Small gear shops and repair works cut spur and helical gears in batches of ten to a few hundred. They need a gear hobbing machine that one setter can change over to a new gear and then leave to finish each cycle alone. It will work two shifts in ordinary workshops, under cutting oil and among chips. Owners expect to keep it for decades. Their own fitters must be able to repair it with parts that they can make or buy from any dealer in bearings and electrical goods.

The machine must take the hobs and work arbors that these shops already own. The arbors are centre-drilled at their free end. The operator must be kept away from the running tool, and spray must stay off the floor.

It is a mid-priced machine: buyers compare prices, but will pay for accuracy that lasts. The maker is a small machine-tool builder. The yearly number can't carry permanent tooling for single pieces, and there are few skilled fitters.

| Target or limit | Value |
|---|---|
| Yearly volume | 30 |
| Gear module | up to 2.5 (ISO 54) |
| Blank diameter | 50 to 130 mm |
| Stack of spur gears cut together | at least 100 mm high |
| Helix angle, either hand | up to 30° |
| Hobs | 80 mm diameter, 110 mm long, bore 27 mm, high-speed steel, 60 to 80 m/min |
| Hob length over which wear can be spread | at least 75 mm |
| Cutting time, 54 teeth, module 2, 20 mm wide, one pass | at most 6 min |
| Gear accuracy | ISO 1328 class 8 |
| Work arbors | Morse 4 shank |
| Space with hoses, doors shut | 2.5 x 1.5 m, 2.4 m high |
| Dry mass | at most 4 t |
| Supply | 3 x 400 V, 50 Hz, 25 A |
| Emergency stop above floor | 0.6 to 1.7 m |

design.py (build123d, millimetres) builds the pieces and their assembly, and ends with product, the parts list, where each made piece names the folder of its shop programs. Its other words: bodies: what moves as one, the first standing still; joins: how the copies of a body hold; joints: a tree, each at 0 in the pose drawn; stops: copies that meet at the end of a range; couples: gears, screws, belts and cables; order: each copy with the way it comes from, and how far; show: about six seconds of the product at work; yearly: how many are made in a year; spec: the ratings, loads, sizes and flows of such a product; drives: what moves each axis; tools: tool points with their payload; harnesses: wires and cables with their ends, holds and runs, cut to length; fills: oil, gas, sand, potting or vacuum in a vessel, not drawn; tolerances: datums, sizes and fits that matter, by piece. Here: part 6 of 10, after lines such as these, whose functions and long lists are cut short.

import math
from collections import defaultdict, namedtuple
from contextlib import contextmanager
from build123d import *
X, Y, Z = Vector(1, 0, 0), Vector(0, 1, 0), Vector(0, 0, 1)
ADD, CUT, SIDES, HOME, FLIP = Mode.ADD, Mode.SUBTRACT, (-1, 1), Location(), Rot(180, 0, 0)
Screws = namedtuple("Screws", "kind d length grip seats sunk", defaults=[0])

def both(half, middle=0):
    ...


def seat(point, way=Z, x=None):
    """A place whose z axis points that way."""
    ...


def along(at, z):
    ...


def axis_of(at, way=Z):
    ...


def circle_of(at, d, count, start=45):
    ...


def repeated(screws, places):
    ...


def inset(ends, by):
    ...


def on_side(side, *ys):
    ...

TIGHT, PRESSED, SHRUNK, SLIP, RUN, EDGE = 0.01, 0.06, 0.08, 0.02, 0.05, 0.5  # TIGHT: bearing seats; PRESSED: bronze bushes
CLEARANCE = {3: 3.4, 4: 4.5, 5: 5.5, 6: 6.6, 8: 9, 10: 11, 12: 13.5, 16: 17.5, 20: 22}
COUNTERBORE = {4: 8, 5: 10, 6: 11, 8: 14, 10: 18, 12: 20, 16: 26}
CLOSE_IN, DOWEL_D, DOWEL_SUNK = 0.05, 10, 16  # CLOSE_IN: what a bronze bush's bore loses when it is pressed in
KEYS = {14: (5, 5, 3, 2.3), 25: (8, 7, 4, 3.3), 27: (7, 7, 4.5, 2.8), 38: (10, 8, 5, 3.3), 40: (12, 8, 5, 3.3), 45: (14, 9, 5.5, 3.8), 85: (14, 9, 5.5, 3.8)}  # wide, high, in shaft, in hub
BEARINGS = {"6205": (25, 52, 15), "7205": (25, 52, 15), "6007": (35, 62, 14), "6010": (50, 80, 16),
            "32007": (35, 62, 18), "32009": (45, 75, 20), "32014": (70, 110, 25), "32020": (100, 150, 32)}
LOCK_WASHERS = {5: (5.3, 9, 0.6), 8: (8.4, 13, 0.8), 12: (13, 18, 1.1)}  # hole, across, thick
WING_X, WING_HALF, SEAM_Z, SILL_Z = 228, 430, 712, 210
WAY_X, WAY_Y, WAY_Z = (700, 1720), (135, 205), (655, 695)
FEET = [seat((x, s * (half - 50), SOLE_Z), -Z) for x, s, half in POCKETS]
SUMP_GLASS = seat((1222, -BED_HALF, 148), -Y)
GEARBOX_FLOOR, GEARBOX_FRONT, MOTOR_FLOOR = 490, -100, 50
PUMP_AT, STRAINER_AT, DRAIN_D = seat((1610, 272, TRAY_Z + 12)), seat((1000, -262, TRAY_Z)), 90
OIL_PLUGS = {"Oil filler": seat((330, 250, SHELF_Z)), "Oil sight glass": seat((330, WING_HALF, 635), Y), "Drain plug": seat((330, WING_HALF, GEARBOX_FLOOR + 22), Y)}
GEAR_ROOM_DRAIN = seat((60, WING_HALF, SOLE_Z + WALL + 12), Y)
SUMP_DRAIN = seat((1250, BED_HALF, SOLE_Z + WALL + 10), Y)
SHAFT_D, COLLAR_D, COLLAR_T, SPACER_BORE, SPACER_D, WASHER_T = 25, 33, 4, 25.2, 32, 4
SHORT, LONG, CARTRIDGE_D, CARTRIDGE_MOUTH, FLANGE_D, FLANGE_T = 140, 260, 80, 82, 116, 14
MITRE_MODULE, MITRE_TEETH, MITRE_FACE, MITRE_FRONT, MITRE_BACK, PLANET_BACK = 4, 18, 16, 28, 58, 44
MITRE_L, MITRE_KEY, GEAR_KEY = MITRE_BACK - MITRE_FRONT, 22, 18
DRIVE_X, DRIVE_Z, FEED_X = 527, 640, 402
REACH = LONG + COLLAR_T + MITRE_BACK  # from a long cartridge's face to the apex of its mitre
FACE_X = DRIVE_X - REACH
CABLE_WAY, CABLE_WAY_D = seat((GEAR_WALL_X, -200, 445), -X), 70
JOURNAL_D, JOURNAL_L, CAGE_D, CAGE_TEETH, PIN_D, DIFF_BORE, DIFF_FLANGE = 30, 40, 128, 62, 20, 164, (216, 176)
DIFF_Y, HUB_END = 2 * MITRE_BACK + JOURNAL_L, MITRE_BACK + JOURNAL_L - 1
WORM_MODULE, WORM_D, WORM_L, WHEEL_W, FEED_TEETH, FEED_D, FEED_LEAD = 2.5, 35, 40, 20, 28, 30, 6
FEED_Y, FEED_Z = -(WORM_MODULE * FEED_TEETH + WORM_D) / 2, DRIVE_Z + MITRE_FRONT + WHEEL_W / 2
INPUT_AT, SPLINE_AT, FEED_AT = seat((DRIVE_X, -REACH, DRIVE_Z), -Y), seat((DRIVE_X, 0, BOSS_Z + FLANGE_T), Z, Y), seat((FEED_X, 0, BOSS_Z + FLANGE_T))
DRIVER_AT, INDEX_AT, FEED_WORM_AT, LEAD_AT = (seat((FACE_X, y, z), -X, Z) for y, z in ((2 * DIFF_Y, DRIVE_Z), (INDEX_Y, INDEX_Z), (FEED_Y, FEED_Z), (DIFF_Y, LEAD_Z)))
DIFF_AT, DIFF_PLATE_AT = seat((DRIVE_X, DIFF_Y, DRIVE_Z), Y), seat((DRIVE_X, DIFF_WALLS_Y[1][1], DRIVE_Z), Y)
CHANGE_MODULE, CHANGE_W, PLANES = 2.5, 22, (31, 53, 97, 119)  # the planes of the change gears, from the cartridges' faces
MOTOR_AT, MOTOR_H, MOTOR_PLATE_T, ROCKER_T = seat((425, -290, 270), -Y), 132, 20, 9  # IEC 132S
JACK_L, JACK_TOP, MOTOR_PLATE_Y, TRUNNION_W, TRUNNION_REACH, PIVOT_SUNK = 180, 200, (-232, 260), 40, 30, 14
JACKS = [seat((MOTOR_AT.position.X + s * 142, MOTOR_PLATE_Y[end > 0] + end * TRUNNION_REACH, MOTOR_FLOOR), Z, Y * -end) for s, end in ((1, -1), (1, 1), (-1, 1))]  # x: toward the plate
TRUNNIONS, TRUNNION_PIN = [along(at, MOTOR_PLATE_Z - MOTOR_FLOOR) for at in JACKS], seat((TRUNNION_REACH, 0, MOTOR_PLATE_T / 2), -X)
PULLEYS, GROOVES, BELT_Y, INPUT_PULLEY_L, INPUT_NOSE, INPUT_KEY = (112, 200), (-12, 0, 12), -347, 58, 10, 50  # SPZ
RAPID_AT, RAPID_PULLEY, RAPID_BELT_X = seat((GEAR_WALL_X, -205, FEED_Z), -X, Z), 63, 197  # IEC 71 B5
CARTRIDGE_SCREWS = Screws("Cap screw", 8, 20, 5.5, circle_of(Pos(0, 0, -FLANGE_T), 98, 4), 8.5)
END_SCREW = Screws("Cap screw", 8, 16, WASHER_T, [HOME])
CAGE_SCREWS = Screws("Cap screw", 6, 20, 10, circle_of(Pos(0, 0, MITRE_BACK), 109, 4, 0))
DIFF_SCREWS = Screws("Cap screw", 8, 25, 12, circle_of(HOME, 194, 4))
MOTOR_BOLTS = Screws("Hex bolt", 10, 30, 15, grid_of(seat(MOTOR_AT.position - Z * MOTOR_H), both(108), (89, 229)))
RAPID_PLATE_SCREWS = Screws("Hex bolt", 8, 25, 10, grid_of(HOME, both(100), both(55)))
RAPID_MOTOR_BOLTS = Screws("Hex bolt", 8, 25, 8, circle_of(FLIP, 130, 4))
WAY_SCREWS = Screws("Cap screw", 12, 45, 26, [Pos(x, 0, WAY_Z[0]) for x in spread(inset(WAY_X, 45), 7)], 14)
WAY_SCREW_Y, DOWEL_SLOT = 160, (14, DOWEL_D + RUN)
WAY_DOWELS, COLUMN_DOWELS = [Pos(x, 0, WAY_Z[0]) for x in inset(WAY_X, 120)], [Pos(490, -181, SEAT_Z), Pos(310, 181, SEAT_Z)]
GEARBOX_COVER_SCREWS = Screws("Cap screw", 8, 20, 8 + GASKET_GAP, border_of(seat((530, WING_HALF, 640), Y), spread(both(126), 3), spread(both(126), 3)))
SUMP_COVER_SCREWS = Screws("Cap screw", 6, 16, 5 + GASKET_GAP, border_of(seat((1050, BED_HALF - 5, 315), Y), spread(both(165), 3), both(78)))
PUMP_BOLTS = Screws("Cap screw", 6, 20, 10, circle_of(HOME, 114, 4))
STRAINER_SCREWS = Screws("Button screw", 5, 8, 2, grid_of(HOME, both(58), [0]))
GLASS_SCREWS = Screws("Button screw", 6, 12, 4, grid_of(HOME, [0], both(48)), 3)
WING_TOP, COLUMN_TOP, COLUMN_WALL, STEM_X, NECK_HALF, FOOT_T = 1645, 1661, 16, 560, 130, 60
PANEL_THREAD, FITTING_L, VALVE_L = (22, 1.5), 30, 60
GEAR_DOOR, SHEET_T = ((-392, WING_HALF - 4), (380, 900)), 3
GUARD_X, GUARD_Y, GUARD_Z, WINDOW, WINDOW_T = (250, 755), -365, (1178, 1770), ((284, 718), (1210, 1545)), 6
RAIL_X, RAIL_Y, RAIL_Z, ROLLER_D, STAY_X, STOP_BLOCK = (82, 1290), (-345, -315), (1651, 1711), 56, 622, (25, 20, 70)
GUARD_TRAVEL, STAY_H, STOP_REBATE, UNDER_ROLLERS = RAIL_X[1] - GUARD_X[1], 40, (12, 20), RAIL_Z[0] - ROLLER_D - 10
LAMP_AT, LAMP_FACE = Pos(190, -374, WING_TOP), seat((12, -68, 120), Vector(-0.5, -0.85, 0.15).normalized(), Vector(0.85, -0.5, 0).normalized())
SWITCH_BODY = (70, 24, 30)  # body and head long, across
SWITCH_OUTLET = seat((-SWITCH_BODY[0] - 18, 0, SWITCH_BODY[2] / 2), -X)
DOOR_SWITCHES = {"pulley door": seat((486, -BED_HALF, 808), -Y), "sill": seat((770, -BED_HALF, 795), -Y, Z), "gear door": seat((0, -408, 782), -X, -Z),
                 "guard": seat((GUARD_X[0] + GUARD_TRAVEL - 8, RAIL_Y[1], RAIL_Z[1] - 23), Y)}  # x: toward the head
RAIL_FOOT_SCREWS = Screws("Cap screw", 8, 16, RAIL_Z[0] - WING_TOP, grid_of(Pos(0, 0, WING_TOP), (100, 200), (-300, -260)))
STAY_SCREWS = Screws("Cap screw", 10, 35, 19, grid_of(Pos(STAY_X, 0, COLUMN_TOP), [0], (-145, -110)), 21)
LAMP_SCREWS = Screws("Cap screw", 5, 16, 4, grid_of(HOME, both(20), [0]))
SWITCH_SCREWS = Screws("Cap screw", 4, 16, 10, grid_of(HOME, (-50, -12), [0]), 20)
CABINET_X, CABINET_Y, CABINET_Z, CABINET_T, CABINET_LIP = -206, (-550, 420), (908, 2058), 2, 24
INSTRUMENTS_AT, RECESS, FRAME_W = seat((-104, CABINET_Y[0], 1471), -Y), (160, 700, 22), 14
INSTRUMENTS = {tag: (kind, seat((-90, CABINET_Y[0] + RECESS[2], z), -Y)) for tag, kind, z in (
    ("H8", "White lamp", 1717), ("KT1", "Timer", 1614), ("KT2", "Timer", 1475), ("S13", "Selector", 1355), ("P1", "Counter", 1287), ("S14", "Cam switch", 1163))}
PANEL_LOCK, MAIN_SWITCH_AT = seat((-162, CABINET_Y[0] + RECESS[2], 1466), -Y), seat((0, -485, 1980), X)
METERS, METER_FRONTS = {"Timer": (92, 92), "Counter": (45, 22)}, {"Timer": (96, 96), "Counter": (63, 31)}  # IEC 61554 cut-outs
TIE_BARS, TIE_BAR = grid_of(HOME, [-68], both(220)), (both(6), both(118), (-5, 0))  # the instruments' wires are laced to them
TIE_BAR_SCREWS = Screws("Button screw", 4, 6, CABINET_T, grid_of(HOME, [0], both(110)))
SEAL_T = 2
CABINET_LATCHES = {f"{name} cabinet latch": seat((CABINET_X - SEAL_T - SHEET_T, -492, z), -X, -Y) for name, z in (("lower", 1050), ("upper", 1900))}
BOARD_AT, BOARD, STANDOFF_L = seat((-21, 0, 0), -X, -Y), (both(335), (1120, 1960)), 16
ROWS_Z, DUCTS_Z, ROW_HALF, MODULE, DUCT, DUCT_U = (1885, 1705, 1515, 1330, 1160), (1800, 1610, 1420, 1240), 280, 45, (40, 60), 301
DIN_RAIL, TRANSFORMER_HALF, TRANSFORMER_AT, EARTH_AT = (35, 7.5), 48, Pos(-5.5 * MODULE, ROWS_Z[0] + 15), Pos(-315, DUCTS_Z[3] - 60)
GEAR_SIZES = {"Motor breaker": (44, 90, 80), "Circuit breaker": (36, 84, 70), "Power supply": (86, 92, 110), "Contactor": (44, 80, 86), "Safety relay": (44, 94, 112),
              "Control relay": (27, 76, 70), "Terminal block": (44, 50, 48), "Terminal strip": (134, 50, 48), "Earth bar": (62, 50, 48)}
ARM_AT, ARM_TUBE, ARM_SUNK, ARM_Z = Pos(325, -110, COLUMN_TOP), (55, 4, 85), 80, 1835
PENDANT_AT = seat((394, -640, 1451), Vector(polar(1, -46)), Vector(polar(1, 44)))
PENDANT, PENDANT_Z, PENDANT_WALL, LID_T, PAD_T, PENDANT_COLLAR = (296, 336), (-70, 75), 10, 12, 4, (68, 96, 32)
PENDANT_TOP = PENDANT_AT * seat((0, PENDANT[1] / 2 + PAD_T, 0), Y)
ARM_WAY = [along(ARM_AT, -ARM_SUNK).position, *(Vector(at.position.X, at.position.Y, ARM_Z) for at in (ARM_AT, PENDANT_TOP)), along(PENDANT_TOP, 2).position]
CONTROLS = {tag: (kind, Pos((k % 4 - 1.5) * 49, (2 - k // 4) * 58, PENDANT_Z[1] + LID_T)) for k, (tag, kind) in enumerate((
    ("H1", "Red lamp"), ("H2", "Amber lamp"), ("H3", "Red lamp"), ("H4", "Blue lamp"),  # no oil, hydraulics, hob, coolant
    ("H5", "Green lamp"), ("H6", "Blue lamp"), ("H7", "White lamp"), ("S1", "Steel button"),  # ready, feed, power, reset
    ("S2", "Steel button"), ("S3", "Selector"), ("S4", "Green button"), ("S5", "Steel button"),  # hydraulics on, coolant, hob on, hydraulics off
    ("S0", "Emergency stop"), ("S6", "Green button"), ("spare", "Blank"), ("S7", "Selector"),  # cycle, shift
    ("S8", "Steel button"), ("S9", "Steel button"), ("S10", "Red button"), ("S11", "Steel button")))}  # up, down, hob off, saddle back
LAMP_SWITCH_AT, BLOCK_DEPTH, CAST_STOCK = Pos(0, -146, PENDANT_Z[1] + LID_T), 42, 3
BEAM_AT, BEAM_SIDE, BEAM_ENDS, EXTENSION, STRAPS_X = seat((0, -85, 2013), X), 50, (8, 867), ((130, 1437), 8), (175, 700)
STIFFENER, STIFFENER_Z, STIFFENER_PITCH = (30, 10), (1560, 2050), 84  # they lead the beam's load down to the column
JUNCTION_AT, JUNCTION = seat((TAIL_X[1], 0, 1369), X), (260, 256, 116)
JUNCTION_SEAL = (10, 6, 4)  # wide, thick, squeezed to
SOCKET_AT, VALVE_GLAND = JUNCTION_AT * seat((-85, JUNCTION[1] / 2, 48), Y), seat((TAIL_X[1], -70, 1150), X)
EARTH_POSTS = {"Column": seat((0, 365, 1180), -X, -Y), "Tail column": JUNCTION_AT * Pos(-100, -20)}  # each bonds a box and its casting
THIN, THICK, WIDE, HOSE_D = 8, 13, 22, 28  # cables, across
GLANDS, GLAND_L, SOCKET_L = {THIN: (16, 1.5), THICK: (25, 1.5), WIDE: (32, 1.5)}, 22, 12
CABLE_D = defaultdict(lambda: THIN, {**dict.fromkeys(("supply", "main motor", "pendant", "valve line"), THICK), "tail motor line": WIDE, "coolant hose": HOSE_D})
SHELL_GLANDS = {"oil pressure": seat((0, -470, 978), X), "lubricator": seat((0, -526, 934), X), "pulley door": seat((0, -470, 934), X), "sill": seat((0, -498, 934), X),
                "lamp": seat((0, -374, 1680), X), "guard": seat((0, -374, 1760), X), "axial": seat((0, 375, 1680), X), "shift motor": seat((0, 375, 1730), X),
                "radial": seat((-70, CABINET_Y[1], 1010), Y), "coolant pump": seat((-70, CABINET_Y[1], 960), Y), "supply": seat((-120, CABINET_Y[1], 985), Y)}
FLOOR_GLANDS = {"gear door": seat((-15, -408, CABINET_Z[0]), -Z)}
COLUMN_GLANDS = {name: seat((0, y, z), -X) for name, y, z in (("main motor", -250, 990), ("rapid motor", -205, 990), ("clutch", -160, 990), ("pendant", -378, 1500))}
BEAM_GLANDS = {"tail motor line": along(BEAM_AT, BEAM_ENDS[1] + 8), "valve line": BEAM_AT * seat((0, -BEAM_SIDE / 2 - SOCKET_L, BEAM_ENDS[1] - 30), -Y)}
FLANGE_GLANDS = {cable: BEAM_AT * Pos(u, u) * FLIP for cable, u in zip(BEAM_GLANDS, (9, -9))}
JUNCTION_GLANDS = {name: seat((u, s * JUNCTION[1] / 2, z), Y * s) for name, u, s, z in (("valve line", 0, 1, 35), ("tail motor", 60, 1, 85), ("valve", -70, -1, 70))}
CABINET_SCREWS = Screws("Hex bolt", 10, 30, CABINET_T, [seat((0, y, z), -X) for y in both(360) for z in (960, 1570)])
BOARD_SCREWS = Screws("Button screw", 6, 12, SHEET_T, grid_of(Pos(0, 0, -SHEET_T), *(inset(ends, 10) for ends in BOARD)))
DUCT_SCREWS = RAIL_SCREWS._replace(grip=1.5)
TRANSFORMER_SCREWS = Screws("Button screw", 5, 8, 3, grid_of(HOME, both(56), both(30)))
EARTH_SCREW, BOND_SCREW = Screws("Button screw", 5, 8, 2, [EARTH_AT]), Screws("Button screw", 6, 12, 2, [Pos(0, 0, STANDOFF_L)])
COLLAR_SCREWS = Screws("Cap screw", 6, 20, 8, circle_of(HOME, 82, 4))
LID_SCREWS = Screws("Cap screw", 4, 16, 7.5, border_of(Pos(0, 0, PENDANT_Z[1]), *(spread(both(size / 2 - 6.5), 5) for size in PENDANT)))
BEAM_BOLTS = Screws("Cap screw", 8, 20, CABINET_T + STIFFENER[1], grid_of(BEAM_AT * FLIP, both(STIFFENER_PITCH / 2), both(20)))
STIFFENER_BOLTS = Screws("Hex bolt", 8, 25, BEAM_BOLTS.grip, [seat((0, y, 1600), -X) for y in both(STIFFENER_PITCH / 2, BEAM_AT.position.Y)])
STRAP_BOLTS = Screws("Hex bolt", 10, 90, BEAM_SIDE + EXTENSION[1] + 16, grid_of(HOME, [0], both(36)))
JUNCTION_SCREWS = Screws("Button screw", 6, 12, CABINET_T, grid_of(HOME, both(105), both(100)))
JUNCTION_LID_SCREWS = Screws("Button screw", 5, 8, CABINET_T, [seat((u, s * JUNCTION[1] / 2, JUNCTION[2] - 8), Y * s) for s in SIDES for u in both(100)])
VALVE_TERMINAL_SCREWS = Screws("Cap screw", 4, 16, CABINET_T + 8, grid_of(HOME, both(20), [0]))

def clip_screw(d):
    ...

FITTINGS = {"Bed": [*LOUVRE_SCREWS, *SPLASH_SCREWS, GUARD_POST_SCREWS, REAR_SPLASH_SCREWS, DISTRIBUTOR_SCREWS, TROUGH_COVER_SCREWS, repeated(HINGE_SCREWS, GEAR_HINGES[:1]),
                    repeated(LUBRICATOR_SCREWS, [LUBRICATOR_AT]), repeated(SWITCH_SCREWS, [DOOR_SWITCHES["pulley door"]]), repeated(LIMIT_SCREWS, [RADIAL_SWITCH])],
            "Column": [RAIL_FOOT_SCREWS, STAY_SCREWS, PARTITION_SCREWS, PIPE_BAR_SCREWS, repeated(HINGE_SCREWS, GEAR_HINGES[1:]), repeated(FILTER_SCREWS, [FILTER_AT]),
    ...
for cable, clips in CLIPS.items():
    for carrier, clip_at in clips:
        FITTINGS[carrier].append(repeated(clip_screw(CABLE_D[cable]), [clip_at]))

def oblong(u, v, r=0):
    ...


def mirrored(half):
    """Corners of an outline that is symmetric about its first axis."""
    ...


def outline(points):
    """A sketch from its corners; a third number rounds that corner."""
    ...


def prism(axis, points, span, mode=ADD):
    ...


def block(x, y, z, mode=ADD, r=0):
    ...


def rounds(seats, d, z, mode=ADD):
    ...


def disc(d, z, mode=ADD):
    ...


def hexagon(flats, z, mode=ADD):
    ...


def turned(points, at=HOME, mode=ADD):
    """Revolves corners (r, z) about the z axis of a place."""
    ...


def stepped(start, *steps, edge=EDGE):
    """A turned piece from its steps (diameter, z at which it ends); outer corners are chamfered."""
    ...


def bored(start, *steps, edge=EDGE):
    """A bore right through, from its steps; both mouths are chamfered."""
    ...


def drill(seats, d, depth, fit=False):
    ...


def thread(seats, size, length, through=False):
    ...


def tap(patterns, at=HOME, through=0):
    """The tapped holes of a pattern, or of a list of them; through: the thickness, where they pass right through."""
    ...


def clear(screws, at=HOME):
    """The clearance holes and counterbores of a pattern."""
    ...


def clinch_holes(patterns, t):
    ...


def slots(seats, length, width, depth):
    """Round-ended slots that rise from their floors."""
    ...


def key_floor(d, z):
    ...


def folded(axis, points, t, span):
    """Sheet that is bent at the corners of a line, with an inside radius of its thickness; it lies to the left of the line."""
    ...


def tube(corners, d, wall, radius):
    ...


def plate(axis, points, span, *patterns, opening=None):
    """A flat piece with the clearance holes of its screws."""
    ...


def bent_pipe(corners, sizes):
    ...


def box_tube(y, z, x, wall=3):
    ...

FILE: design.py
def make_guard_rail():
    with BuildPart() as part:
        add(box_tube(RAIL_Y, RAIL_Z, RAIL_X))
        tap(SWITCH_SCREWS, DOOR_SWITCHES["guard"], 3)
    return part.part


def make_rail_end():
    """The guard shuts against the right one."""
    return plate(X, oblong((GUARD_Y - SHEET_T, RAIL_Y[1] + 3), inset(RAIL_Z, -5), 3), (0, SHEET_T))


def make_rail_foot():
    return plate(Z, oblong((RAIL_X[0] + 3, WING_X - 13), (RAIL_Y[0] - 5, -245), 6), (WING_TOP, RAIL_Z[0]), RAIL_FOOT_SCREWS)


def make_rail_stay():
    with BuildPart() as part:
        block(both(15, STAY_X), (RAIL_Y[1], -95), (COLUMN_TOP, COLUMN_TOP + STAY_H))
        clear(STAY_SCREWS)
        drill([seat((STAY_X + 15, *tuple((DOOR_SWITCHES["guard"] * SWITCH_OUTLET).position)[1:]), X)], 14, 30)  # for the switch's cable
    return part.part


def make_work_lamp():
    with BuildPart() as part:
        block(both(28), both(12), (0, LAMP_SCREWS.grip), r=6)
        tube([(0, 0, 0), (0, 0, 50), along(LAMP_FACE, -30).position], 16, 0, 20)
        turned([(0, -60), (80, -60, 55), (80, 0), (0, 0)], LAMP_FACE)
        tube([(LAMP_FACE * Pos(0, v, z)).position for v, z in ((60, -30), (88, -30), (112, 30))], 7, 0, 8)  # grip
        clear(LAMP_SCREWS)
    return part.part


def make_door_switch():
    length, _, across = SWITCH_BODY
    with BuildPart() as part:
        block((-length, 0), both(across / 2), (0, across), r=3)
        rounds([SWITCH_OUTLET], 20, (-18, 0))
        clear(SWITCH_SCREWS)
    return part.part


def make_switch_head():
    return plate(Z, oblong((0, SWITCH_BODY[1]), both(SWITCH_BODY[2] / 2), 3), (0, SWITCH_BODY[2]))


# -------------------- cabinet
def tray(u, v, height, t=CABINET_T):
    """Sheet with its four edges folded up, to outside sizes; they close to 0.2 at the corners."""
    for axis, a, b in ((Y, u, v), (X, v, u)):
        folded(axis, [(-a / 2, height), (-a / 2, 0), (a / 2, 0), (a / 2, height)], t, both(b / 2 - 2 * t - 1))
        for s in SIDES:
            prism(axis, oblong(on_side(s, a / 2 - t, a / 2), (2 * t + 1, height)), both(b / 2 - t - 0.15))


def gland_holes(glands, t=CABINET_T):
    for cable, at in glands.items():
        drill([at], GLANDS[CABLE_D[cable]][0] + 0.5, t)


def make_cabinet_shell():
    front, rear = CABINET_Y
    middle = INSTRUMENTS_AT.position
    with BuildPart() as part:
        folded(Z, [(CABINET_X, front + CABINET_LIP), (CABINET_X, front), (0, front), (0, rear), (CABINET_X, rear), (CABINET_X, rear - CABINET_LIP)], CABINET_T, inset(CABINET_Z, SHEET_T))
        prism(Y, oblong(both(RECESS[0] / 2, middle.X), both(RECESS[1] / 2, middle.Z)), (front, front + CABINET_T), CUT)
        gland_holes(SHELL_GLANDS | {cable: at * FLIP for cable, at in COLUMN_GLANDS.items()})
        drill([MAIN_SWITCH_AT], 22.5, CABINET_T)
        drill([BEAM_AT], BEAM_SIDE, CABINET_T)
        for screws in (CABINET_SCREWS, BEAM_BOLTS, STIFFENER_BOLTS):
            clear(screws._replace(grip=CABINET_T))
        drill([along(EARTH_POSTS["Column"], CABINET_T)], CLEARANCE[6], CABINET_T)
        clinch_holes(FITTINGS["Cabinet shell"], CABINET_T)
    return part.part


def cabinet_end(z, way):
    """Floor or roof, with a lip for the door's seal."""
    folded(Y, [(CABINET_X, z + way * CABINET_LIP), (CABINET_X, z), (-CABINET_LIP, z)][::way], SHEET_T, inset(CABINET_Y, CABINET_LIP + 1))
    block((CABINET_X + 2 * SHEET_T + 1, 0), CABINET_Y, (z, z + way * SHEET_T))


def make_cabinet_floor():
    with BuildPart() as part:
        cabinet_end(CABINET_Z[0], 1)
        gland_holes(FLOOR_GLANDS, SHEET_T)
    return part.part


def make_cabinet_roof():
    with BuildPart() as part:
        cabinet_end(CABINET_Z[1], -1)
    return part.part


def make_cabinet_door():
    with BuildPart() as part:
        prism(X, oblong(inset(CABINET_Y, 4), CABINET_Z, 6), (CABINET_X - SEAL_T - SHEET_T, CABINET_X - SEAL_T))
        drill(list(CABINET_LATCHES.values()), 22.5, SHEET_T)
    return part.part


def make_door_seal():
    return plate(X, oblong(inset(CABINET_Y, 9), inset(CABINET_Z, 9)), (CABINET_X - SEAL_T, CABINET_X + 1), opening=oblong(inset(CABINET_Y, 19), inset(CABINET_Z, 19)))


def make_instrument_frame():
    u, v, _ = RECESS
    return plate(Z, oblong(both(u / 2 + FRAME_W), both(v / 2 + FRAME_W), 2), (0, CABINET_T), opening=oblong(both(u / 2), both(v / 2), 2))


RECESS_AT = along(INSTRUMENTS_AT, -RECESS[2] - CABINET_T)


def make_instrument_panel():
    with BuildPart() as part:
        tray(RECESS[0] + 2 * CABINET_T, RECESS[1] + 2 * CABINET_T, RECESS[2])
        for kind, at in (*INSTRUMENTS.values(), ("Lock", PANEL_LOCK)):
            at = RECESS_AT.inverse() * at
            if kind in METERS:
                block(*(both(size / 2 + 0.2, middle) for size, middle in zip(METERS[kind], at.position)), (0, CABINET_T), CUT)
            else:
                drill([at], 22.5, CABINET_T)
        clear(repeated(TIE_BAR_SCREWS, TIE_BARS))
    return part.part


def make_tie_bar():
    with BuildPart() as part:
        block(*TIE_BAR)
        tap(TIE_BAR_SCREWS, through=-TIE_BAR[2][0])
    return part.part


def make_weld_standoff():
    with BuildPart() as part:
        stepped(0, (32, 2), (14, STANDOFF_L))
        disc(BOARD_SCREWS.d, (0, STANDOFF_L), CUT)
    return part.part


def make_earth_post():
    with BuildPart() as part:
        hexagon(13, (0, STANDOFF_L))
        disc(BOND_SCREW.d, (-10, 0))
        disc(BOND_SCREW.d, (5, STANDOFF_L), CUT)
    return part.part


def make_mounting_plate():
    with BuildPart() as part:
        block(*BOARD, (-SHEET_T, 0), r=6)
        clear(BOARD_SCREWS)
        tap(FITTINGS["Mounting plate"], through=SHEET_T)
    return part.part


def make_din_rail(screws):
    """EN 60715, 35 x 7.5."""
    (width, height), (start, end) = DIN_RAIL, (at.position for at in screws.seats)
    half = [(0, 13.5), (height - 1, 13.5), (height - 1, width / 2), (height, width / 2), (height, 12.5), (1, 12.5)]
    return plate(X, [(start.Y + y, z) for z, y in mirrored(half)], (start.X - 6, ROW_HALF), screws)


def make_duct(half, pitch, gaps=()):
    """Slotted in both walls; gaps: where fingers are broken out for another duct."""
    width, height = DUCT
    with BuildPart() as part:
        block(both(half), both(width / 2), (0, height))
        block(both(half), both(width / 2 - 1.5), (1.5, height), CUT)
        with Locations(Z * height * 0.55), GridLocations(pitch, 0, 2 * int(half / pitch - 0.5) + 1, 1):
            Box(pitch - 6, width, 0.7 * height, mode=CUT)
        for x in gaps:
            block(both(width / 2, x), both(width / 2), (6, height - 6), CUT)
        clear(DUCT_SCREWS)
    return part.part


def make_duct_cover(half):
    width, height = DUCT
    with BuildPart() as part:
        block(both(half - 2), both(width / 2 + 1), (height - 4, height + 1))
        block(both(half), both(width / 2), (height - 4, height), CUT)
    return part.part


def make_rail_gear(kind):
    """Its foot hooks behind the lips of the rail."""
    (width, height, depth), (rail, lip) = GEAR_SIZES[kind], DIN_RAIL
    half = [(depth, height / 4), (0.7 * depth + 8, height / 4), (0.7 * depth + 8, height / 2), (4, height / 2), (4, rail / 2 + 1), (lip - 1, rail / 2 - 0.6), (lip - 1, rail / 2), (lip, rail / 2)]
    return plate(X, [(y, z) for z, y in mirrored(half)], both(width / 2))


def make_transformer():
    with BuildPart() as part:
        block(both(63), both(40), (0, TRANSFORMER_SCREWS.grip))
        block(both(TRANSFORMER_HALF), both(28), (0, 100))
        block(both(32), both(TRANSFORMER_HALF), (20, 84), r=8)
        clear(TRANSFORMER_SCREWS)
    return part.part


def make_gland(d):
    size = GLANDS[d][0]
    with BuildPart() as part:
        stepped(-9, (size, 0), (size + 3, GLAND_L), edge=2)
        hexagon(size + 4, (0, 5))
        hexagon(size + 4, (9, 16))
        disc(d, (-9, GLAND_L), CUT)
    return part.part


def make_clip(d):
    with BuildPart() as part:
        centre = [seat((0, 0, d / 2 + 2), X)]
        rounds(centre, d + 3.8, both(6))
        block(both(6), (0, d / 2 + 15), (0, 2))
        rounds(centre, d, both(6), CUT)
        clear(clip_screw(d))
    return part.part


# -------------------- controls, for holes of 22.5
def make_bezel():
    with BuildPart() as part:
        stepped(-18, (PANEL_THREAD[0], 0), (30, 12), edge=1.5)
        block(both(16), (-14, 28), (0, 1.5), r=3)
        disc(23, (6, 12), CUT)
    return part.part


def make_lens():
    with BuildPart() as part:
        turned([(0, 6), (11.5, 6), (11.5, 24, 9), (0, 24)])
    return part.part


def make_button():
    with BuildPart() as part:
        stepped(6, (23, 15), edge=1)
    return part.part


def make_selector_knob():
    with BuildPart() as part:
        disc(23, (6, 15))
        block(both(4), both(14), (14, 30), r=3)
    return part.part


def make_mushroom():
    with BuildPart() as part:
        turned([(0, 6), (11.5, 6), (11.5, 24), (28, 24), (28, 36, 6), (0, 40)])
    return part.part


def make_blank(height):
    with BuildPart() as part:
        stepped(-14, (PANEL_THREAD[0], 0), (30, height), edge=1)
    return part.part


def make_contact_block(across, depth):
    with BuildPart() as part:
        block(both(across / 2), both(across / 2 + 4), (-depth, 0), r=3)
        disc(PANEL_THREAD[0], (-18, 0), CUT)
    return part.part


def make_switch_plate(u, v, height):
    with BuildPart() as part:
        disc(PANEL_THREAD[0], (-18, 0))
        block(u, v, (0, height), r=4)
    return part.part


def make_cam_switch():
    """Above its plate stands the frame for a legend."""
    with BuildPart() as part:
        add(make_switch_plate(both(34), (-34, 74), 8))
        block(both(34), (33, 35), (6, 8), CUT)
        block(both(29), (40, 69), (6.5, 8), CUT, 2)
        stepped(8, (26, 20), edge=2)
        prism(Z, [(-20, 6, 3), (20, -18, 3), (24, -10, 3), (-14, 17, 3)], (19, 32))
    return part.part


def make_main_switch_knob():
    with BuildPart() as part:
        stepped(22, (26, 52), (72, 76), edge=3)
        rounds(circle_of(HOME, 84, 6), 22, (52, 76), CUT)
    return part.part


def make_meter(kind):
    (u, v), (wide, high) = METERS[kind], METER_FRONTS[kind]
    with BuildPart() as part:
        block(both(u / 2), both(v / 2), (-70, 0), r=1)
        block(both(wide / 2), both(high / 2), (0, 1.5), r=5)
        block(both(wide / 2), both(high / 2), (0, 12), r=high / 4)
        if kind == "Timer":
            stepped(9, (28, 34), edge=3)
            block(both(16), (high / 2 - 2, high / 2 + 20), (0, 1.5), r=1)  # legend plate
    return part.part


def make_meter_clip(kind):
    u, v = METERS[kind]
    return plate(Z, oblong(both(u / 2 + 4), both(v / 2 + 4), 3), (-CABINET_T - 12, -CABINET_T), opening=oblong(both(u / 2), both(v / 2), 1))


def make_lamp_switch():
    with BuildPart() as part:
        stepped(-30, (12, 0), (17, 4), (9, 10))
    return part.part


# -------------------- pendant, beam and junction box
def make_pendant_arm():
    return bent_pipe(ARM_WAY, ARM_TUBE)


def make_pendant_collar():
    d, flange, high = PENDANT_COLLAR
    with BuildPart() as part:
        stepped(0, (flange, COLLAR_SCREWS.grip), (d, high), edge=1)
        bored(0, (ARM_TUBE[0] + 0.2, high))
        clear(COLLAR_SCREWS)
    return part.part


def pendant_forms():
    """Body, pad and hollow as they are cast: with stock on rim and pad, and a degree of draft from the rim."""
    back, rim = PENDANT_Z
    body, hollow = (oblong(*(both(size / 2 - by) for size in PENDANT), 8) for by in (0, PENDANT_WALL + 1))
    pad = oblong(both(52), (PENDANT[1] / 2 - 9, PENDANT[1] / 2 + PAD_T + CAST_STOCK + 1))
    return [Solid.extrude_taper((Plane(Z * (rim + CAST_STOCK), -X, -Z) * outline(points)).face(), Z * (floor - rim - CAST_STOCK), 1) for points, floor in ((body, back), (pad, -52), (hollow, back + 8))]


def make_pendant_box():
    top = PENDANT_AT.inverse() * PENDANT_TOP
    with BuildPart() as part:
        for form, mode in zip(pendant_forms(), (ADD, ADD, CUT)):
            add(form, mode=mode)
        block(both(PENDANT[0]), (-PENDANT[1], top.position.Y), PENDANT_Z, Mode.INTERSECT)
        thread([top], GLANDS[THICK], 18, True)
        tap(COLLAR_SCREWS, top, 18)
        tap(LID_SCREWS)
    return part.part


def make_pendant_lid():
    rim = PENDANT_Z[1]
    with BuildPart() as part:
        block(*(both(size / 2) for size in PENDANT), (rim, rim + LID_T), r=8)
        fillet(part.edges().group_by(Axis.Z)[-1], 2)
        block(*(both(size / 2 - PENDANT_WALL - 1) for size in PENDANT), (rim, rim + LID_T / 2), CUT, 11)
        drill([at for _, at in CONTROLS.values()], 22.5, LID_T / 2)
        thread([LAMP_SWITCH_AT], (12, 1), LID_T / 2, True)
        for at in LID_SCREWS.seats:  # each head lies in a notch that is open to the edge
            u, v, _ = at.position
            out = Y * math.copysign(1, v) if abs(v) > PENDANT[1] / 2 - PENDANT_WALL else X * math.copysign(1, u)
            slots([seat(along(at, LID_SCREWS.grip).position + out * 4, Z, out)], COUNTERBORE[LID_SCREWS.d] + 8, COUNTERBORE[LID_SCREWS.d], LID_T - LID_SCREWS.grip)
        clear(LID_SCREWS)
    return part.part


BEAM_SECTION = [both(BEAM_SIDE / 2, middle) for middle in tuple(BEAM_AT.position)[1:]]


def make_beam():
    with BuildPart() as part:
        add(box_tube(*BEAM_SECTION, BEAM_ENDS))
        drill([along(BEAM_GLANDS["valve line"], -SOCKET_L)], GLANDS[THICK][0], 3)
    return part.part


def make_beam_flange():
    with BuildPart() as part:
        prism(X, oblong(inset(BEAM_SECTION[0], -30), inset(BEAM_SECTION[1], -8), 5), (0, BEAM_ENDS[0]))
        thread(list(FLANGE_GLANDS.values()), GLANDS[THIN], BEAM_ENDS[0], True)
        tap(BEAM_BOLTS, through=BEAM_ENDS[0])
    return part.part


def make_beam_stiffener():
    y = STIFFENER_BOLTS.seats[0].position.Y
    bolts = BEAM_BOLTS._replace(seats=[at for at in BEAM_BOLTS.seats + STIFFENER_BOLTS.seats if abs(at.position.Y - y) < 1])
    return plate(X, oblong(both(STIFFENER[0] / 2, y), STIFFENER_Z), (-bolts.grip, -CABINET_T), bolts)


def make_beam_end():
    at = BEAM_GLANDS["tail motor line"]
    with BuildPart() as part:
        prism(X, oblong(*BEAM_SECTION, 5), (BEAM_ENDS[1], at.position.X))
        thread([at], GLANDS[WIDE], at.position.X - BEAM_ENDS[1], True)
    return part.part


def make_beam_extension():
    return plate(Z, oblong(EXTENSION[0], BEAM_SECTION[0]), (BEAM_SECTION[1][1], BEAM_SECTION[1][1] + EXTENSION[1]))


def make_beam_strap():
    return plate(Z, oblong(both(20), both(50), 3), (0, 8), STRAP_BOLTS._replace(grip=8))


def make_junction_box():
    """A channel; its two sides are welded on all along their edges."""
    u, v, depth = JUNCTION
    with BuildPart() as part:
        folded(X, [(-v / 2, depth), (-v / 2, 0), (v / 2, 0), (v / 2, depth)], CABINET_T, both(u / 2 - CABINET_T))
        gland_holes(JUNCTION_GLANDS)
        drill([JUNCTION_AT.inverse() * SOCKET_AT], GLANDS[THICK][0] + 0.5, CABINET_T)
        drill([along(JUNCTION_AT.inverse() * EARTH_POSTS["Tail column"], CABINET_T)], CLEARANCE[6], CABINET_T)
        for screws in (JUNCTION_SCREWS, VALVE_TERMINAL_SCREWS._replace(grip=CABINET_T)):
            clear(screws)
        clinch_holes(FITTINGS["Junction box"], CABINET_T)
    return part.part


def make_junction_box_side():
    u, v, depth = JUNCTION
    return plate(X, [(-v / 2, depth), (-v / 2, 0, 2 * CABINET_T), (v / 2, 0, 2 * CABINET_T), (v / 2, depth)], (u / 2 - CABINET_T, u / 2))


JUNCTION_LID_AT = Pos(0, 0, JUNCTION[2] + JUNCTION_SEAL[2] + CABINET_T) * FLIP


def make_junction_box_seal():
    (width, t, _), edges = JUNCTION_SEAL, [both(size / 2) for size in JUNCTION[:2]]
    with BuildPart() as part:
        block(*edges, (CABINET_T, CABINET_T + t))
        chamfer(part.edges().group_by(Axis.Z)[0], CABINET_T)
        block(*(inset(ends, width) for ends in edges), (CABINET_T, CABINET_T + t), CUT)
    return part.part


def make_junction_box_lid():
    with BuildPart() as part:
        tray(JUNCTION[0] + 2 * CABINET_T + 1, JUNCTION[1] + 2 * CABINET_T, 22)
        clear(JUNCTION_LID_SCREWS, JUNCTION_LID_AT.inverse())
    return part.part


def make_valve_terminal():
    with BuildPart() as part:
        block(both(26), both(8), (CABINET_T, VALVE_TERMINAL_SCREWS.grip))
        block(both(12), both(20), (CABINET_T, 45))
        clear(VALVE_TERMINAL_SCREWS)
    return part.part


def make_tail_socket():
    with BuildPart() as part:
        disc(GLANDS[THICK][0], (-12, 0))
        block(both(32), both(22), (0, 26), r=5)
    return part.part


PLUG_OUTLET = seat((0, -30, 84), Vector(0, -1, 1).normalized())


def make_tail_plug():
    with BuildPart() as part:
        prism(X, [(-20, 26), (20, 26), (20, 92, 5), (-4, 92), (-20, 72)], both(30))
        rounds([PLUG_OUTLET], WIDE + 8, (-25, 0))
    return part.part


# -------------------- assembly: each call places copies and notes their body, joins and step
places, bodies, joins, order = defaultdict(list), defaultdict(list, frame=[]), [], []
joints, couples, stops, used_screws, door_switches = [], [], [], {}, {}
open_steps, open_bodies = [order], ["frame"]

@contextmanager
def moving_with(body):
    open_bodies.append(body)
    yield
    open_bodies.pop()


def way_in(moves):
    """The words of a step, from the straight moves that take a piece out of its place."""
    return {"path": list(moves)} if len(moves) > 1 else {"from": moves[0].normalized(), "travel": moves[0].length}


@contextmanager
def built_aside(name, *moves, **words):
    open_steps.append([])
    yield
    steps = open_steps.pop()
    open_steps[-1] += [{"group": name, "steps": steps}, {"put": ["@" + name], **way_in(moves), **words}]


def place(name, at=HOME, body=None, **joined):
    """Adds a copy; press="Bed-1" and the like join it to another."""
    places[name].append(at)
    copy = f"{name}-{len(places[name])}"
    bodies[body or open_bodies[-1]].append(copy)
    joins.extend([copy, other, how] for how, other in joined.items())
    return copy


def put(names, *moves, **words):
    open_steps[-1].append({"put": names, **(way_in(moves) if moves and open_steps[-1] else {}), **words})
    return names


def fit(name, at=HOME, *moves, body=None, **joined):
    """Adds a copy in a step of its own; it comes down its own z axis unless moves are given."""
    return put([place(name, at, body, **joined)], *(moves or [axis_of(at) * 60]))[0]


def fit_all(name, seats, travel=40, **joined):
    return put([place(name, at, **joined) for at in seats], axis_of(seats[0]) * travel)


def fit_unit(names, at, *moves, **joined):
    """The parts of one bought unit; joins are those of the first."""
    return put([place(names[0], at, **joined), *(place(name, at) for name in names[1:])], *(moves or [axis_of(at) * 60]))


def fasten(screws, at=HOME, away=None):
    """away: in a tight place, gives the further moves of each screw from where it stands."""
    name = f"{screws.kind} M{screws.d}x{screws.length}"
    used_screws[name] = screws[:3]
    heads, travel = [along(at * s, screws.grip) for s in screws.seats], screws.length + screws.sunk + 2
    return [fit(name, head, axis_of(head) * travel, *away(head.position)) for head in heads] if away else fit_all(name, heads, travel)


def fasten_locked(screw, at):
    """One screw in the end of a shaft, on a serrated washer."""
    fit(f"Lock washer {screw.d}", along(at, screw.grip), axis_of(at) * 3)
    fasten(screw, along(at, LOCK_WASHERS[screw.d][2]))


def fit_sheet(name, t, at=HOME):
    """A sheet on the bench, with the nuts that are pressed into its back."""
    sheet = fit(name, at)
    for screws in FITTINGS.get(name, []):
        for back in (along(at * s, -t) * FLIP for s in screws.seats):
            fit(f"Clinch nut M{screws.d}", back, axis_of(back) * 10, press=sheet)
    return sheet


def outward(at):
    """Moves straight away from the axis of a place."""
    return lambda point: [point - at.position - (point - at.position).project_to_line(axis_of(at))]


def fit_key(at, d, z, length, shaft):
    return fit(f"Key {KEYS[d][0]}x{length}", at * key_floor(d, z), axis_of(at, X) * 12, press=shaft)


def fit_dowels(seats, into, through=0, away=lambda point: []):
    """through: the foot that they are driven through; away: as for screws."""
    for at in seats:
        fit("Dowel 10x28", along(at, 2 - DOWEL_SUNK), axis_of(at) * (through + 40), *away(at.position), press=into)


def fit_bearing(number, at, move, shaft, housing):
    """The inner ring is pressed on the shaft and the outer one into the housing, each given as (copy, body)."""
    put([place(f"Bearing {number} {name}", at, body, press=copy) for name, (copy, body) in (("inner", shaft), ("outer", housing))], move)


def next_copy(name):
    return f"{name}-{len(places[name]) + 1}"


def joint(name, kind, on, at, limits=None, **words):
    joints.append({"name": name, "type": kind, "on": on, "moves": name, "at": at.position, "axis": axis_of(at), **({"range": limits} if limits else {}), **words})


def stop(name, at, *between):
    stops.append({"joint": name, "at": at, "between": between})


def couple(follows, drive, ratio, *between, **words):
    couples.append({"follows": follows, "drive": drive, **({"ratio": ratio} if ratio else {}), "between": between, **words})


def bearing_to(at, point):
    """The angle about a place's z axis at which a point lies."""
    local = (at.inverse() * Pos(point)).position
    return math.degrees(math.atan2(local.Y, local.X))


def meshed(at, count, driver, driver_count):
    """A spur gear's place, turned until its teeth fall into those of its driver."""
    return at * Rot(0, 0, bearing_to(at, driver.position) + (180 + bearing_to(driver, at.position) * driver_count) / count)


def meshed_with_worm(at, count, worm_at):
    """A worm wheel's place, turned into the thread by less than a tooth, and the ratio at which it follows."""
    hand = math.copysign(1, axis_of(at).cross(worm_at.position - at.position).dot(axis_of(worm_at)))
    middle = along(at, (worm_at.position - at.position).dot(axis_of(at))).position
    angle = bearing_to(at, worm_at.position) + hand * bearing_to(worm_at, middle) / count
    return at * Rot(0, 0, angle % (360 / count)), -hand / count


def fit_end(at):
    fit("End washer", at, axis_of(at) * 8)
    fasten_locked(END_SCREW, at)


def fit_mitre(back, shaft):
    """back: the place on the shaft against which the gear lies, with z toward its apex."""
    fit_key(back, SHAFT_D, MITRE_L / 2, MITRE_KEY, shaft)
    gear = fit("Mitre gear", along(back, MITRE_BACK) * FLIP, axis_of(back) * 40)
    fit_end(along(back, MITRE_L))
    return gear


def fit_shaft(name, at, turned_at, length, housing_body="frame", bearing="6205", hanging=False):
    """A shaft in its cartridge, on the bench. All goes on from the outer end, or from the inner one if the shaft hangs."""
    size, width = "Long" if length == LONG else "Short", BEARINGS[bearing][2]
    shaft, housing = (fit(name, turned_at), open_bodies[-1]), (next_copy(f"{size} cartridge"), housing_body)
    move, seats = axis_of(at) * (length + 170) * (-1 if hanging else 1), (-length, -width)[::-1 if hanging else 1]
    fit_bearing(bearing, along(at, seats[0]), move, shaft, housing)
    fit(f"{size} bearing spacer", along(at, width - length), move)
    with built_aside(f"cartridge of the {name.lower()}", move), moving_with(housing_body):
        fit(f"{size} cartridge", at)
        fit("Shaft seal 32", along(at, -width - 8), press=housing[0])
        fit("O-ring 74", along(at, -FLANGE_T - 10), axis_of(at) * -length)
    fit_bearing(bearing, along(at, seats[1]), move, shaft, housing)
    return shaft[0]


def build_bed():
    fit("Bed")
    for at in FEET:
        screw, = fasten(Screws("Set screw", 20, 40, 37, [at * FLIP]))
        open_steps[-1][-1].update(way_in([-Z * 60]))
        fit("Levelling pad", Pos(at.position.X, at.position.Y), -Z * 20, rests=screw)
    for at in (Pos(0, WAY_SCREW_Y), Pos(sum(WAY_X), -WAY_SCREW_Y) * Rot(0, 0, 180)):
        fit_dowels([at * dowel for dowel in WAY_DOWELS], "Bed-1")
        fit("Way", at)
        fasten(WAY_SCREWS, at)
    for name, at, screws, travel in (("Strainer", STRAINER_AT, STRAINER_SCREWS, 80), ("Coolant pump", PUMP_AT, PUMP_BOLTS, 650), ("Sump level glass", SUMP_GLASS, GLASS_SCREWS, 30)):
        fit(name, at, axis_of(at) * travel)
        fasten(screws, at)
    fit("Chip basket", HOME, Z * 200, rests="Bed-1")
    fit("Sump gasket", HOME, Y * 40)
    fit("Sump cover", HOME, Y * 40)
    fasten(SUMP_COVER_SCREWS)
    for name, at in (*OIL_PLUGS.items(), ("Drain plug", GEAR_ROOM_DRAIN), ("Drain plug", SUMP_DRAIN)):
        fit(name, at)
    fit("Cable grommet", CABLE_WAY, -X * 260, press="Bed-1")


def build_differential():
    """It lies between the hob's drive and the index gears. As set for spur gears, the lead worm holds its cage still."""
    gears = {}

    def fit_sun(s, body):
        end = DIFF_AT if s > 0 else DIFF_AT * FLIP
        with built_aside(body, axis_of(end) * 60):
            hub = fit("Cage hub", end)
            fit("Sun bush", along(end, MITRE_BACK + 0.1), press=hub)
            with moving_with(body):
                shaft = fit("Sun shaft", along(end, MITRE_BACK + JOURNAL_L / 2), axis_of(end) * 90)
                gears[body] = fit_mitre(along(end, MITRE_BACK) * FLIP, shaft)
        fasten(CAGE_SCREWS, end)
        fit_bearing("6010", along(end, HUB_END - BEARINGS["6010"][2]), axis_of(end) * 60, (hub, "frame"), ("Differential plate-1" if s > 0 else "Bed-1", "frame"))
        if s > 0:
            fit("Differential plate", DIFF_PLATE_AT)
        with moving_with(body):
            gears[s] = fit_mitre(along(end, MITRE_BACK + JOURNAL_L), shaft)
        joint(body, "hinge", "frame", along(DIFF_AT, s * (MITRE_BACK + JOURNAL_L / 2)))

    with built_aside("differential", Y * 440):
        cage = fit("Differential cage", DIFF_AT)
        for body, way in (("upper planet", Z), ("lower planet", -Z)):
            at = seat(DIFF_AT.position, way, Y)
            with built_aside(body, Y * 110), moving_with(body):
                gears[body] = fit("Planet", at)
                fit("Planet bush", along(at, MITRE_FRONT + EDGE), press=gears[body])
            joint(body, "hinge", "frame", along(at, 36))
        fit("Planet pin", seat(DIFF_AT.position - Z * (CAGE_D / 2 - 1)), Z * 140)
        fit("Cage wheel", meshed_with_worm(DIFF_AT, CAGE_TEETH, along(LEAD_AT, -REACH))[0], -Y * 80, press=cage)
        fit_sun(-1, "driving sun")
        fit_sun(1, "driven sun")
    fasten(DIFF_SCREWS, DIFF_PLATE_AT)
    for body in ("upper planet", "lower planet"):
        couple(body, "driving sun", 1, gears[body], gears["driving sun"])
    couple("driven sun", "upper planet", -1, gears["driven sun"], gears["upper planet"])
    return gears[-1], gears[1]


def stud_between(a, b, reach_a, reach_b, side):
    """The place of a stud at two distances from two shafts, above them (1) or below (-1)."""
    line = b.position - a.position
    foot = (reach_a ** 2 - reach_b ** 2 + line.length ** 2) / 2 / line.length
    square = X.cross(line).normalized()
    return seat(a.position + line.normalized() * foot + square * math.copysign(math.sqrt(reach_a ** 2 - foot ** 2), side * square.Z), -X, Z)


def centres(*counts):
    return CHANGE_MODULE * sum(counts) / 2


# Index gears are 24 / teeth: 40/60 x 40/60 cut 54. Feed gears 24/72 x 24/72 give 1.7 mm a table turn, downward. Lead gears are 6.35 sin(helix) / module.
# Each train has an idler on a quadrant of its own. Swung clear, with the stud brought into mesh, it reverses that train: for a left-hand hob, upward feed or the other helix.
# It is set up for a right-hand hob; the spare change gears and the pick-off pulleys for other hob speeds are left out
INDEX_STUD_AT = stud_between(DRIVER_AT, INDEX_AT, centres(40, 60) + 36, centres(40, 60), 1)
INDEX_IDLER = meshed(stud_between(DRIVER_AT, INDEX_STUD_AT, centres(40, 24), centres(24, 60), -1), 24, DRIVER_AT, 40)
INDEX_STUD = meshed(INDEX_STUD_AT, 60, INDEX_IDLER, 24)
INDEX_TURNED = meshed(INDEX_AT, 60, INDEX_STUD, 40)
FEED_STUD_AT = stud_between(INDEX_AT, FEED_WORM_AT, centres(24, 72) + 21, centres(24, 72), 1)
FEED_IDLER = meshed(stud_between(INDEX_AT, FEED_STUD_AT, centres(24, 24), centres(24, 72), 1), 24, INDEX_TURNED, 24)
FEED_STUD = meshed(FEED_STUD_AT, 72, FEED_IDLER, 24)
CLUTCH_TURNED = meshed(FEED_WORM_AT, 72, FEED_STUD, 24)
LEAD_STUD = meshed(stud_between(FEED_WORM_AT, LEAD_AT, centres(40, 72) + 15, centres(40, 60), -1), 40, LEAD_AT, 60)  # swung clear
LEAD_IDLER = stud_between(FEED_WORM_AT, LEAD_STUD, centres(40, 24) + 12, centres(24, 72) + 12, 1)  # swung clear


def build_gearbox():
    to_sun, from_sun = build_differential()
    gears = {}
    for body, name, at, length, collar in (("spline shaft", "Spline shaft", SPLINE_AT, SHORT, 0), ("input shaft", "Input shaft", INPUT_AT, LONG, COLLAR_T),
                                           ("index driver", "Index driver shaft", DRIVER_AT, LONG, COLLAR_T)):
        with built_aside(body, axis_of(at) * 540), moving_with(body):
            gears[body] = fit_mitre(along(at, -length - collar) * FLIP, fit_shaft(name, at, at, length, hanging=not collar))
        fasten(CARTRIDGE_SCREWS, at)
        joint(body, "hinge", "frame", along(at, -length / 2))
    couple("input shaft", "spline shaft", -1, gears["input shaft"], gears["spline shaft"])
    couple("driving sun", "spline shaft", -1, to_sun, gears["spline shaft"])
    couple("index driver", "driven sun", 1, gears["index driver"], from_sun)

    with built_aside("index shaft", -X * 1080), moving_with("index shaft"):
        fit_shaft("Index shaft", INDEX_AT, INDEX_TURNED, LONG)
    fasten(CARTRIDGE_SCREWS, INDEX_AT)
    joint("index shaft", "hinge", "frame", along(INDEX_AT, -LONG / 2))

    screw_at, ratio = meshed_with_worm(FEED_AT, FEED_TEETH, along(FEED_WORM_AT, FACE_X - FEED_X))
    with built_aside("feed screw", Z * 220), moving_with("feed screw"):
        screw = fit_shaft("Feed screw", FEED_AT, screw_at, SHORT, bearing="7205", hanging=True)
        fit_key(screw_at, SHAFT_D, -SHORT - MITRE_L / 2, MITRE_KEY, screw)
        wheel = fit("Feed wheel", along(screw_at, -SHORT - MITRE_L), -Z * 40)
        fit_end(along(screw_at, -SHORT - MITRE_L) * FLIP)
    fasten(CARTRIDGE_SCREWS, FEED_AT)
    for name, body, at, length in (("Feed worm", "feed worm", FEED_WORM_AT, SHORT), ("Lead worm", "frame", LEAD_AT, LONG)):
        with built_aside(name.lower(), -X * 7 * math.pi * WORM_MODULE, -X * 520, lead=math.pi * WORM_MODULE, at=at.position), moving_with(body):
            fit_shaft(name, at, at, length)
        fasten(CARTRIDGE_SCREWS, at)
    joint("feed screw", "hinge", "frame", along(FEED_AT, -SHORT / 2))
    joint("feed worm", "hinge", "frame", along(FEED_WORM_AT, -SHORT / 2))
    couple("feed worm", "feed screw", 1 / ratio, "Feed worm-1", wheel)
    fit("Gearbox gasket", HOME, Y * 30)
    fit("Gearbox cover", HOME, Y * 30)
    fasten(GEARBOX_COVER_SCREWS)


def fit_belt(name, start, end, way):
    return put([place(name, seat(start, way, (end - start).normalized()))], in_place="wound")[0]


def fit_motor_pulley(name, washer, at, shaft, d, length, key_length, screws):
    fit_key(at, d, length / 2, key_length, shaft)
    fit(name, at, axis_of(at) * (length + 10))
    fit(washer, along(at, length + EDGE))
    fasten_locked(screws, along(at, length + EDGE))


def build_motors():
    put([place("Jack stud", along(at, JACK_TOP - MOTOR_FLOOR)) for at in JACKS], Z * 120, Y * 720)
    fit_all("Swivel nut M16", [at * FLIP for at in TRUNNIONS], -110)
    with built_aside("motor plate", Z * 90, Y * 720):
        rocker = fit("Motor plate")
        for at in TRUNNIONS:
            fit("Dowel 10x28", along(at * TRUNNION_PIN, -PIVOT_SUNK), press=rocker)
            fit("Trunnion", at, axis_of(at, -X) * 20)
    fit_all("Swivel nut M16", [along(at, MOTOR_PLATE_T) for at in TRUNNIONS], 70)
    put([place("Main motor", MOTOR_AT), place("Main motor shaft", MOTOR_AT, "main motor")], Z * 3, Y * 820)
    fasten(MOTOR_BOLTS, away=lambda point: [X * math.copysign(35, point.X - MOTOR_AT.position.X), Z * 48, Y * 720])
    with moving_with("main motor"):
        fit_motor_pulley("Motor pulley", "Motor pulley washer", MOTOR_AT, "Main motor shaft-1", 38, 80, 63, Screws("Hex bolt", 12, 35, 8, [HOME]))
    with moving_with("input shaft"):
        fit_key(INPUT_AT, SHAFT_D, INPUT_PULLEY_L / 2, INPUT_KEY, "Input shaft-1")
        fit("Input pulley", INPUT_AT)
        fit_end(along(INPUT_AT, INPUT_PULLEY_L))
    for z in GROOVES:
        fit_belt("Main belt", *(Vector(at.position.X, BELT_Y + z, at.position.Z) for at in (MOTOR_AT, INPUT_AT)), -Y)
    joint("main motor", "hinge", "frame", along(MOTOR_AT, -30))
    couple("main motor", "input shaft", None, "Motor pulley-1", "Input pulley-1", belt="Main belt-2")

    with built_aside("rapid motor", -X * 450):
        fit("Rapid motor plate", RAPID_AT)
        put([place("Rapid motor", RAPID_AT), place("Rapid motor shaft", RAPID_AT, "rapid motor")], X * 50)
        fasten(RAPID_MOTOR_BOLTS, RAPID_AT, outward(RAPID_AT))
        with moving_with("rapid motor"):
            fit_motor_pulley("Rapid motor pulley", "Rapid pulley washer", RAPID_AT, "Rapid motor shaft-1", 14, 30, 20, Screws("Cap screw", 5, 16, 4, [HOME]))
    fasten(RAPID_PLATE_SCREWS, RAPID_AT)
    with moving_with("feed worm"):
        fit_key(FEED_WORM_AT, SHAFT_D, PLANES[0] / 2, GEAR_KEY, "Feed worm-1")
        fit("Feed worm pulley", FEED_WORM_AT, -X * 220)
    fit_belt("Rapid belt", *(Vector(RAPID_BELT_X, at.position.Y, FEED_Z) for at in (RAPID_AT, FEED_WORM_AT)), -X)
    joint("rapid motor", "hinge", "frame", along(RAPID_AT, -30))
    couple("rapid motor", "feed worm", None, "Rapid motor pulley-1", "Feed worm pulley-1", belt="Rapid belt-1")
